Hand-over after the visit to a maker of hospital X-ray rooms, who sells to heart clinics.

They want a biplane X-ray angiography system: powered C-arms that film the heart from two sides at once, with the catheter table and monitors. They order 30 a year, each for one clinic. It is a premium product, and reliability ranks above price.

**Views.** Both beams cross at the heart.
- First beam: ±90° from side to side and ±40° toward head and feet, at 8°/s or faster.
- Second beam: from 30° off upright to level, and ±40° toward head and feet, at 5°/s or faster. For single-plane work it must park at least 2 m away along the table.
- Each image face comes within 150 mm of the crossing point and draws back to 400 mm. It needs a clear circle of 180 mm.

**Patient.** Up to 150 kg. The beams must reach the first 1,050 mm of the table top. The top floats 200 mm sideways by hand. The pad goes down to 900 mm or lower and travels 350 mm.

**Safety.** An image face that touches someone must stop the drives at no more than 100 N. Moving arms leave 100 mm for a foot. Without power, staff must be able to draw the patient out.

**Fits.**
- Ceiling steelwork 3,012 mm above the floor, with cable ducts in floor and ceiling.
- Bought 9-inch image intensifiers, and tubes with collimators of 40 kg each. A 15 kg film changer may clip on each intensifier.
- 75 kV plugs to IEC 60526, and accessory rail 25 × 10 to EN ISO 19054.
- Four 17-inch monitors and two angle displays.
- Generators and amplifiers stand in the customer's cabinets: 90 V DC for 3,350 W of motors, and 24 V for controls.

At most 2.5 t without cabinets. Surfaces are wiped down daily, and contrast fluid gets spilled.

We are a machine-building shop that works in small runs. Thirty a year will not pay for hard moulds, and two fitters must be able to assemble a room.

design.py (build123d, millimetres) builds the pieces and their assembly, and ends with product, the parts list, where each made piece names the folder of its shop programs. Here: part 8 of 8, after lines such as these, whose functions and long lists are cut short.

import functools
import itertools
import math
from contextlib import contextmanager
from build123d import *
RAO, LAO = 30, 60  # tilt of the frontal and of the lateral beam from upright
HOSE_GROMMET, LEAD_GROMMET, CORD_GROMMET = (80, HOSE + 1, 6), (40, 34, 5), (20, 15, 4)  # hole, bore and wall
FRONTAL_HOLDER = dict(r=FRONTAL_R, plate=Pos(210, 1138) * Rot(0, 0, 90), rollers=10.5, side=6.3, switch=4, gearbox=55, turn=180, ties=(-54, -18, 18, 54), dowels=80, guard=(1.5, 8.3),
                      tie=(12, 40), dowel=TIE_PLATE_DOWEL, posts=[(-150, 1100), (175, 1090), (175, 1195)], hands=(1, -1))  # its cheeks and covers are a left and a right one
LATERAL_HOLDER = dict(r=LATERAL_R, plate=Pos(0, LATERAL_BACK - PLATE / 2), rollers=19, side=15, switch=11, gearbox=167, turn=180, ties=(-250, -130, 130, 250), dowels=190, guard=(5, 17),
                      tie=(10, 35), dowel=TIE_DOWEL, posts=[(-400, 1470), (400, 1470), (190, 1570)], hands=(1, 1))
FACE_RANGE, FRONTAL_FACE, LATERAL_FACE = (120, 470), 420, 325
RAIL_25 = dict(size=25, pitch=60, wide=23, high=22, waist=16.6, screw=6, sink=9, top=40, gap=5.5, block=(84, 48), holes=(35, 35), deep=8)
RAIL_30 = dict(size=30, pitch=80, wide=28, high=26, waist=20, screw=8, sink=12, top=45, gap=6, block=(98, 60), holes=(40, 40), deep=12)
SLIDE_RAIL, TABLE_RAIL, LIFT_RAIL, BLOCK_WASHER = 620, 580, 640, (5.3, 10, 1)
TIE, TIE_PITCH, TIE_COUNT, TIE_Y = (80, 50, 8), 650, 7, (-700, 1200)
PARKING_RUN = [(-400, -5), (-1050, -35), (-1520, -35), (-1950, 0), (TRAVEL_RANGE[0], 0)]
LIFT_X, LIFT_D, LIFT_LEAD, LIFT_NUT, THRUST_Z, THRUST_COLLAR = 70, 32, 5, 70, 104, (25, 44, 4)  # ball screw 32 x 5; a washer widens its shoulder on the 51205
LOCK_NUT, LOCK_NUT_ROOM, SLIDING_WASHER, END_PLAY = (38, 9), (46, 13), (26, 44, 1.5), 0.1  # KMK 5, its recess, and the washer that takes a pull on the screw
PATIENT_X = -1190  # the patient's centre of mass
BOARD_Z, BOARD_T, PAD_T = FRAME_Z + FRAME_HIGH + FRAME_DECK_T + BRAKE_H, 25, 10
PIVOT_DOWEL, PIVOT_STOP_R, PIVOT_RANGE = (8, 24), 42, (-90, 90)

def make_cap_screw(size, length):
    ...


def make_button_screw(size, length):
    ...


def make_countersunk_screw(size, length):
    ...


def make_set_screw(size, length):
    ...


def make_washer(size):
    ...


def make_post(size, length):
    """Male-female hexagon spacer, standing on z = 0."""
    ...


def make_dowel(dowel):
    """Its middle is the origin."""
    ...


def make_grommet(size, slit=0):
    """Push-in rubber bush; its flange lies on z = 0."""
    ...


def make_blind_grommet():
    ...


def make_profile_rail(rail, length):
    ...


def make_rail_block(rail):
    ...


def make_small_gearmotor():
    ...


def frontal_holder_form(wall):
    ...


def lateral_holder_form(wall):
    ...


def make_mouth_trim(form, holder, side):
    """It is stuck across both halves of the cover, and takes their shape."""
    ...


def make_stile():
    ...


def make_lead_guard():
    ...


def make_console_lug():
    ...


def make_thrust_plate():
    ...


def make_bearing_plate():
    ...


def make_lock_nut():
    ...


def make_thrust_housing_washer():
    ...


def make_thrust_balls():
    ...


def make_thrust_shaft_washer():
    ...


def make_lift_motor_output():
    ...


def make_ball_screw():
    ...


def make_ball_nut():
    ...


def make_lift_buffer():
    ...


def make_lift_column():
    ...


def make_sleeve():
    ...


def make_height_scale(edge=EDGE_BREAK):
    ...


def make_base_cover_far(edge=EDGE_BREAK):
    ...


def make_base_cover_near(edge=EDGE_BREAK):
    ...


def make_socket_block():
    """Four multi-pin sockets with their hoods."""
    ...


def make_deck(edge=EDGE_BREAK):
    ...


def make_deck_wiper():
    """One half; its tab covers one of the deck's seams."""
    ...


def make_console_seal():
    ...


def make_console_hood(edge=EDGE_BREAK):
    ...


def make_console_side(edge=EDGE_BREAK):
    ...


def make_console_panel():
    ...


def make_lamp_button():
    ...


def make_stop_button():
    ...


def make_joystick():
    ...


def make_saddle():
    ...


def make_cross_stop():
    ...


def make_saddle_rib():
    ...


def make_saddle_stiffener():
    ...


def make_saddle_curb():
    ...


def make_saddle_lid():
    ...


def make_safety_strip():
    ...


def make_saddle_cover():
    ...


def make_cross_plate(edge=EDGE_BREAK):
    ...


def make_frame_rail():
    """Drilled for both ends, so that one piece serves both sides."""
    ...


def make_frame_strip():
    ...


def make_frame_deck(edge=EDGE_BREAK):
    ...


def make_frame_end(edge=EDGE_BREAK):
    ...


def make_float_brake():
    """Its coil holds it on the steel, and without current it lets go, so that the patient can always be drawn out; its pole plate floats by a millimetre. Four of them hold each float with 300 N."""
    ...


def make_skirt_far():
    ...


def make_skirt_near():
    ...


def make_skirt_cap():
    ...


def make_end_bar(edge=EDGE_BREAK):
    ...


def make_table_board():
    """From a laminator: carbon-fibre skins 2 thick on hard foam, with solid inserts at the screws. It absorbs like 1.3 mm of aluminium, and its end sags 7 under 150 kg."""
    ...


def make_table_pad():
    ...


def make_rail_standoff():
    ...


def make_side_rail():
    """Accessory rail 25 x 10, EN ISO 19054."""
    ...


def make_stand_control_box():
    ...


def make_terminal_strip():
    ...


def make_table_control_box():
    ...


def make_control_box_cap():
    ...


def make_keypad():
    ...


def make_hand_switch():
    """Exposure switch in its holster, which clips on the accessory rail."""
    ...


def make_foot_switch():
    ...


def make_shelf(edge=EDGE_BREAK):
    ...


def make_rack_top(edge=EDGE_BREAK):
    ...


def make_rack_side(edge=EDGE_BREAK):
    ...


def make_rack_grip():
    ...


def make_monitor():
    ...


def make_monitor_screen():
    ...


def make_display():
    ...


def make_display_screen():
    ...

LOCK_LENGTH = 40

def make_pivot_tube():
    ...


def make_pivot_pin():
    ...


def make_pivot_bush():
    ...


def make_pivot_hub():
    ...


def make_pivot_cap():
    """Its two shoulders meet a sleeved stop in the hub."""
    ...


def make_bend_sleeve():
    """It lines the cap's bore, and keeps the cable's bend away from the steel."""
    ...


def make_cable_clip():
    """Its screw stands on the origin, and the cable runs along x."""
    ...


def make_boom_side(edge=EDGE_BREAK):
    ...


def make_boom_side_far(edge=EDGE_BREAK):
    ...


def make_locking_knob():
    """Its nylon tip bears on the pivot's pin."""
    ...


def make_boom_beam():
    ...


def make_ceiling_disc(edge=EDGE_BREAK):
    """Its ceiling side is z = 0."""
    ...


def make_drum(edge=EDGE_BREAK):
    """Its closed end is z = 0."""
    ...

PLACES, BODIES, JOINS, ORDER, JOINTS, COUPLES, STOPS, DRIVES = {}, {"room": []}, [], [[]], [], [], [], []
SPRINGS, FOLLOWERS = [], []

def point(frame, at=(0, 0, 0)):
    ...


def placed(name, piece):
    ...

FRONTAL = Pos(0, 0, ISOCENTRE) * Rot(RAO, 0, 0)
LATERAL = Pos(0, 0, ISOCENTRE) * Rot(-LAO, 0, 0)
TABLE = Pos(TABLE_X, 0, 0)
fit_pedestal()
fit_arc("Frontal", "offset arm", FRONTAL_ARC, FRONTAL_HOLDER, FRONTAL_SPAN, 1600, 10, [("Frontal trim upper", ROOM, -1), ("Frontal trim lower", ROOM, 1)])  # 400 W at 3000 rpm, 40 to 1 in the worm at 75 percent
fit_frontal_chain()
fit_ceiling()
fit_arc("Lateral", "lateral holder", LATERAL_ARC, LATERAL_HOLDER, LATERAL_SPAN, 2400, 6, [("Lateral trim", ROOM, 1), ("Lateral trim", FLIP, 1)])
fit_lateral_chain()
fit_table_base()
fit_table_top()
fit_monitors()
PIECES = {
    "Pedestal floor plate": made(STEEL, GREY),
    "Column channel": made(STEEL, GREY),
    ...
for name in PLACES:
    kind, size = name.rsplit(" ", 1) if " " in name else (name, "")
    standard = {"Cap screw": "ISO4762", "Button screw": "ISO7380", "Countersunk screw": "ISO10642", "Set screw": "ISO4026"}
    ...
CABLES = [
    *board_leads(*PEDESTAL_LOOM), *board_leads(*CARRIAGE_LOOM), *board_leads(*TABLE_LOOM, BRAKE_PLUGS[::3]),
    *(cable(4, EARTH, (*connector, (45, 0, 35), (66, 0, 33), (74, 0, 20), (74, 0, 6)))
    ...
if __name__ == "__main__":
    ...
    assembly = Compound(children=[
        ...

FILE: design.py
        *placed("Thrust plate", make_thrust_plate()),  # Thrust plate
        *placed("Bearing plate", make_bearing_plate()),  # Bearing plate
        *placed("Stile", make_stile()),  # Stile
        *placed("Lead guard", make_lead_guard()),  # Lead guard
        *placed("Console lug", make_console_lug()),  # Console lug
        *placed("Lift rail", make_profile_rail(RAIL_30, LIFT_RAIL)),  # Lift rail
        *placed("Lift block", make_rail_block(RAIL_30)),  # Lift block
        *placed("Table rail", make_profile_rail(RAIL_25, TABLE_RAIL)),  # Table rail
        *placed("Table block", make_rail_block(RAIL_25)),  # Table block
        *placed("Lift gearmotor", make_small_gearmotor()),  # Lift gearmotor
        *placed("Lift gearmotor output", make_lift_motor_output()),  # Lift gearmotor output
        *placed("Thrust bearing seat", make_thrust_housing_washer()),  # Thrust bearing seat
        *placed("Thrust bearing washer", make_thrust_shaft_washer()),  # Thrust bearing washer
        *placed("Thrust bearing balls", make_thrust_balls()),  # Thrust bearing balls
        *placed("Thrust collar", make_washer(THRUST_COLLAR)),  # Thrust collar
        *placed("Sliding washer", make_washer(SLIDING_WASHER)),  # Sliding washer
        *placed("Lock nut", make_lock_nut()),  # Lock nut
        *placed("Ball screw", make_ball_screw()),  # Ball screw
        *placed("Ball nut", make_ball_nut()),  # Ball nut
        *placed("Lift buffer", make_lift_buffer()),  # Lift buffer
        *placed("Lift column", make_lift_column()),  # Lift column
        *placed("Saddle", make_saddle()),  # Saddle
        *placed("Saddle rib", make_saddle_rib()),  # Saddle rib
        *placed("Saddle stiffener", make_saddle_stiffener()),  # Saddle stiffener
        *placed("Saddle curb", make_saddle_curb()),  # Saddle curb
        *placed("Cross stop", make_cross_stop()),  # Cross stop
        *placed("Saddle cover", make_saddle_cover()),  # Saddle cover
        *placed("Saddle lid", make_saddle_lid()),  # Saddle lid
        *placed("Safety strip", make_safety_strip()),  # Safety strip
        *placed("Sleeve", make_sleeve()),  # Sleeve
        *placed("Height scale", make_height_scale()),  # Height scale
        *placed("Base cover far", make_base_cover_far()),  # Base cover far
        *placed("Base cover near", make_base_cover_near()),  # Base cover near
        *placed("Socket block", make_socket_block()),  # Socket block
        *placed("Deck", make_deck()),  # Deck
        *placed("Deck wiper", make_deck_wiper()),  # Deck wiper
        *placed("Console seal", make_console_seal()),  # Console seal
        *placed("Console hood", make_console_hood()),  # Console hood
        *placed("Console side", make_console_side()),  # Console side
        *placed("Console panel", make_console_panel()),  # Console panel
        *placed("Lamp button", make_lamp_button()),  # Lamp button
        *placed("Float brake", make_float_brake()),  # Float brake
        *placed("Cross plate", make_cross_plate()),  # Cross plate
        *placed("Frame rail", make_frame_rail()),  # Frame rail
        *placed("Frame strip", make_frame_strip()),  # Frame strip
        *placed("Frame deck", make_frame_deck()),  # Frame deck
        *placed("Frame end", make_frame_end()),  # Frame end
        *placed("Table board", make_table_board()),  # Table board
        *placed("Skirt far", make_skirt_far()),  # Skirt far
        *placed("Rail standoff", make_rail_standoff()),  # Rail standoff
        *placed("Side rail", make_side_rail()),  # Side rail
        *placed("Skirt cap", make_skirt_cap()),  # Skirt cap
        *placed("Skirt near", make_skirt_near()),  # Skirt near
        *placed("End bar", make_end_bar()),  # End bar
        *placed("Table pad", make_table_pad()),  # Table pad
        *placed("Hand switch", make_hand_switch()),  # Hand switch
        *placed("Stand control box", make_stand_control_box()),  # Stand control box
        *placed("Cord grommet", make_grommet(CORD_GROMMET)),  # Cord grommet
        *placed("Lead grommet", make_grommet(LEAD_GROMMET)),  # Lead grommet
        *placed("Blind grommet", make_blind_grommet()),  # Blind grommet
        *placed("Cable clip", make_cable_clip()),  # Cable clip
        *placed("Frontal trim upper", make_mouth_trim(frontal_holder_form, FRONTAL_HOLDER, -1)),  # Frontal trim upper
        *placed("Frontal trim lower", make_mouth_trim(frontal_holder_form, FRONTAL_HOLDER, 1)),  # Frontal trim lower
        *placed("Lateral trim", make_mouth_trim(lateral_holder_form, LATERAL_HOLDER, 1)),  # Lateral trim
        *placed("Bend sleeve", make_bend_sleeve()),  # Bend sleeve
        *placed("Joystick", make_joystick()),  # Joystick
        *placed("Stop button", make_stop_button()),  # Stop button
        *placed("Keypad", make_keypad()),  # Keypad
        *placed("Terminal strip", make_terminal_strip()),  # Terminal strip
        *placed("Control box cap", make_control_box_cap()),  # Control box cap
        *placed("Table control box", make_table_control_box()),  # Table control box
        *placed("Foot switch", make_foot_switch()),  # Foot switch
        *placed("Ceiling disc", make_ceiling_disc()),  # Ceiling disc
        *placed("Pivot tube", make_pivot_tube()),  # Pivot tube
        *placed("Pivot pin", make_pivot_pin()),  # Pivot pin
        *placed("Drum", make_drum()),  # Drum
        *placed("Boom beam", make_boom_beam()),  # Boom beam
        *placed("Boom side", make_boom_side()),  # Boom side

        *placed("Boom side far", make_boom_side_far()),  # Boom side far
        *placed("Pivot hub", make_pivot_hub()),  # Pivot hub
        *placed("Pivot bush", make_pivot_bush()),  # Pivot bush
        *placed("Pivot dowel", make_dowel(PIVOT_DOWEL)),  # Pivot dowel
        *placed("Pivot cap", make_pivot_cap()),  # Pivot cap
        *placed("Friction screw", make_set_screw(10, LOCK_LENGTH)),  # Friction screw
        *placed("Rack top", make_rack_top()),  # Rack top
        *placed("Rack side", make_rack_side()),  # Rack side
        *placed("Shelf", make_shelf()),  # Shelf
        *placed("Rack grip", make_rack_grip()),  # Rack grip
        *placed("Locking knob", make_locking_knob()),  # Locking knob
        *placed("Display", make_display()),  # Display
        *placed("Display screen", make_display_screen()),  # Display screen
        *placed("Monitor", make_monitor()),  # Monitor
        *placed("Monitor screen", make_monitor_screen()),  # Monitor screen
        *placed("Button screw M10x40", make_button_screw(10, 40)),  # Button screw M10x40
        *placed("Button screw M4x10", make_button_screw(4, 10)),  # Button screw M4x10
        *placed("Button screw M4x5", make_button_screw(4, 5)),  # Button screw M4x5
        *placed("Button screw M4x8", make_button_screw(4, 8)),  # Button screw M4x8
        *placed("Button screw M5x12", make_button_screw(5, 12)),  # Button screw M5x12
        *placed("Button screw M5x8", make_button_screw(5, 8)),  # Button screw M5x8
        *placed("Button screw M6x12", make_button_screw(6, 12)),  # Button screw M6x12
        *placed("Button screw M6x16", make_button_screw(6, 16)),  # Button screw M6x16
        *placed("Button screw M8x16", make_button_screw(8, 16)),  # Button screw M8x16
        *placed("Cap screw M10x100", make_cap_screw(10, 100)),  # Cap screw M10x100
        *placed("Cap screw M10x120", make_cap_screw(10, 120)),  # Cap screw M10x120
        *placed("Cap screw M10x25", make_cap_screw(10, 25)),  # Cap screw M10x25
        *placed("Cap screw M10x30", make_cap_screw(10, 30)),  # Cap screw M10x30
        *placed("Cap screw M10x35", make_cap_screw(10, 35)),  # Cap screw M10x35
        *placed("Cap screw M10x40", make_cap_screw(10, 40)),  # Cap screw M10x40
        *placed("Cap screw M10x45", make_cap_screw(10, 45)),  # Cap screw M10x45
        *placed("Cap screw M12x30", make_cap_screw(12, 30)),  # Cap screw M12x30
        *placed("Cap screw M12x40", make_cap_screw(12, 40)),  # Cap screw M12x40
        *placed("Cap screw M12x45", make_cap_screw(12, 45)),  # Cap screw M12x45
        *placed("Cap screw M3x6", make_cap_screw(3, 6)),  # Cap screw M3x6
        *placed("Cap screw M4x8", make_cap_screw(4, 8)),  # Cap screw M4x8
        *placed("Cap screw M5x14", make_cap_screw(5, 14)),  # Cap screw M5x14
        *placed("Cap screw M5x16", make_cap_screw(5, 16)),  # Cap screw M5x16
        *placed("Cap screw M5x20", make_cap_screw(5, 20)),  # Cap screw M5x20
        *placed("Cap screw M5x25", make_cap_screw(5, 25)),  # Cap screw M5x25
        *placed("Cap screw M6x10", make_cap_screw(6, 10)),  # Cap screw M6x10
        *placed("Cap screw M6x16", make_cap_screw(6, 16)),  # Cap screw M6x16
        *placed("Cap screw M6x18", make_cap_screw(6, 18)),  # Cap screw M6x18
        *placed("Cap screw M6x20", make_cap_screw(6, 20)),  # Cap screw M6x20
        *placed("Cap screw M6x25", make_cap_screw(6, 25)),  # Cap screw M6x25
        *placed("Cap screw M6x8", make_cap_screw(6, 8)),  # Cap screw M6x8
        *placed("Cap screw M8x100", make_cap_screw(8, 100)),  # Cap screw M8x100
        *placed("Cap screw M8x120", make_cap_screw(8, 120)),  # Cap screw M8x120
        *placed("Cap screw M8x20", make_cap_screw(8, 20)),  # Cap screw M8x20
        *placed("Cap screw M8x25", make_cap_screw(8, 25)),  # Cap screw M8x25
        *placed("Cap screw M8x30", make_cap_screw(8, 30)),  # Cap screw M8x30
        *placed("Countersunk screw M10x100", make_countersunk_screw(10, 100)),  # Countersunk screw M10x100
        *placed("Countersunk screw M10x35", make_countersunk_screw(10, 35)),  # Countersunk screw M10x35
        *placed("Countersunk screw M4x12", make_countersunk_screw(4, 12)),  # Countersunk screw M4x12
        *placed("Countersunk screw M4x30", make_countersunk_screw(4, 30)),  # Countersunk screw M4x30
        *placed("Countersunk screw M5x30", make_countersunk_screw(5, 30)),  # Countersunk screw M5x30
        *placed("Countersunk screw M6x12", make_countersunk_screw(6, 12)),  # Countersunk screw M6x12
        *placed("Countersunk screw M6x20", make_countersunk_screw(6, 20)),  # Countersunk screw M6x20
        *placed("Countersunk screw M6x25", make_countersunk_screw(6, 25)),  # Countersunk screw M6x25
        *placed("Countersunk screw M6x30", make_countersunk_screw(6, 30)),  # Countersunk screw M6x30
        *placed("Countersunk screw M8x16", make_countersunk_screw(8, 16)),  # Countersunk screw M8x16
        *placed("Countersunk screw M8x35", make_countersunk_screw(8, 35)),  # Countersunk screw M8x35
        *placed("Countersunk screw M8x40", make_countersunk_screw(8, 40)),  # Countersunk screw M8x40
        *placed("Set screw M6x12", make_set_screw(6, 12)),  # Set screw M6x12
        *placed("Set screw M6x20", make_set_screw(6, 20)),  # Set screw M6x20
        *placed("Set screw M8x10", make_set_screw(8, 10)),  # Set screw M8x10
        *placed("Spacer M3x10", make_post(3, 10)),  # Spacer M3x10
        *placed("Spacer M6x100", make_post(6, 100)),  # Spacer M6x100
        *placed("Spacer M6x110", make_post(6, 110)),  # Spacer M6x110
        *placed("Spacer M6x115", make_post(6, 115)),  # Spacer M6x115
        *placed("Spacer M6x15", make_post(6, 15)),  # Spacer M6x15
        *placed("Spacer M6x20", make_post(6, 20)),  # Spacer M6x20
        *placed("Spacer M6x25", make_post(6, 25)),  # Spacer M6x25
        *placed("Spacer M6x30", make_post(6, 30)),  # Spacer M6x30
        *placed("Spacer M6x40", make_post(6, 40)),  # Spacer M6x40
        *placed("Spacer M6x50", make_post(6, 50)),  # Spacer M6x50
        *placed("Spacer M6x60", make_post(6, 60)),  # Spacer M6x60
        *placed("Spacer M6x80", make_post(6, 80)),  # Spacer M6x80
        *placed("Spacer M6x85", make_post(6, 85)),  # Spacer M6x85
    ])

    product = {
        "name": "Biplane robotic C-arm X-ray angiography system",
        "yearly": 30,
        "pieces": PIECES,
        "bodies": BODIES,
        "joins": JOINS,
        # Each range is its axis's own. The controller's collision zones, worked from the absolute encoders, narrow them where the stands or the table would meet, or the lateral hose the frontal C.
        "joints": JOINTS,
        "couples": COUPLES,
        "stops": STOPS,
        "springs": SPRINGS,
        "followers": FOLLOWERS,
        "drives": DRIVES,
        "cables": CABLES,
        "order": ORDER[0],
        # The imaging chains are drawn; each intensifier may also carry a clip-on film changer.
        "tools": [{"on": "Image intensifier-1", "at": point(FRONTAL, (0, 0, FRONTAL_FACE)), "payload_kg": 15},
                  {"on": "Image intensifier-2", "at": point(LATERAL, (0, 0, LATERAL_FACE)), "payload_kg": 15},
                  {"on": "Table board-1", "at": point(TABLE, (PATIENT_X, 0, BOARD_Z + BOARD_T)), "payload_kg": 150}],
        "carries": [{"on": ["Table board-1"], "newtons": 1500}],
        "show": [{"move": {"frontal intensifier travel": -150, "long float": 150, "cross float": -40, "table lift": 30, "monitor swivel": 25, "boom swivel": 10}, "seconds": 0.8},
                 {"move": {"frontal intensifier travel": FACE_RANGE[1] - FRONTAL_FACE, "lateral intensifier travel": FACE_RANGE[1] - LATERAL_FACE, "lateral slide": LAO - 90, "frontal rotation": -15}, "seconds": 0.8},
                 {"move": {"frontal rotation": -2 * RAO, "frontal slide": -20, "lateral swivel": -10}, "seconds": 1.4},
                 {"move": {"frontal rotation": -RAO, "frontal slide": 0, "lateral swivel": 0}, "seconds": 0.8},
                 *({"move": {"ceiling travel": x, "pedestal swivel": angle}, "seconds": 0.5} for x, angle in PARKING_RUN)],
        "stands": False,
        "mounted": ["Pedestal floor plate-1", "Table floor plate-1", "Ceiling disc-1", "Hose box flange-1", *(f"Ceiling tie-{k + 1}" for k in range(TIE_COUNT))],
        # Each holder is screwed up on a mandrel through its pulley's bearing seats; the dowel holes are then reamed through cheek and plate, and eased in the cheek.
        "tolerances": {"together": [["Frontal cheek", "Holder tie plate"], ["Frontal cheek near", "Holder tie plate"], ["Lateral cheek", "Holder hanger"]]},
        "spec": {"grams": 2000000, "volts": 90, "watts": 3350},
    }
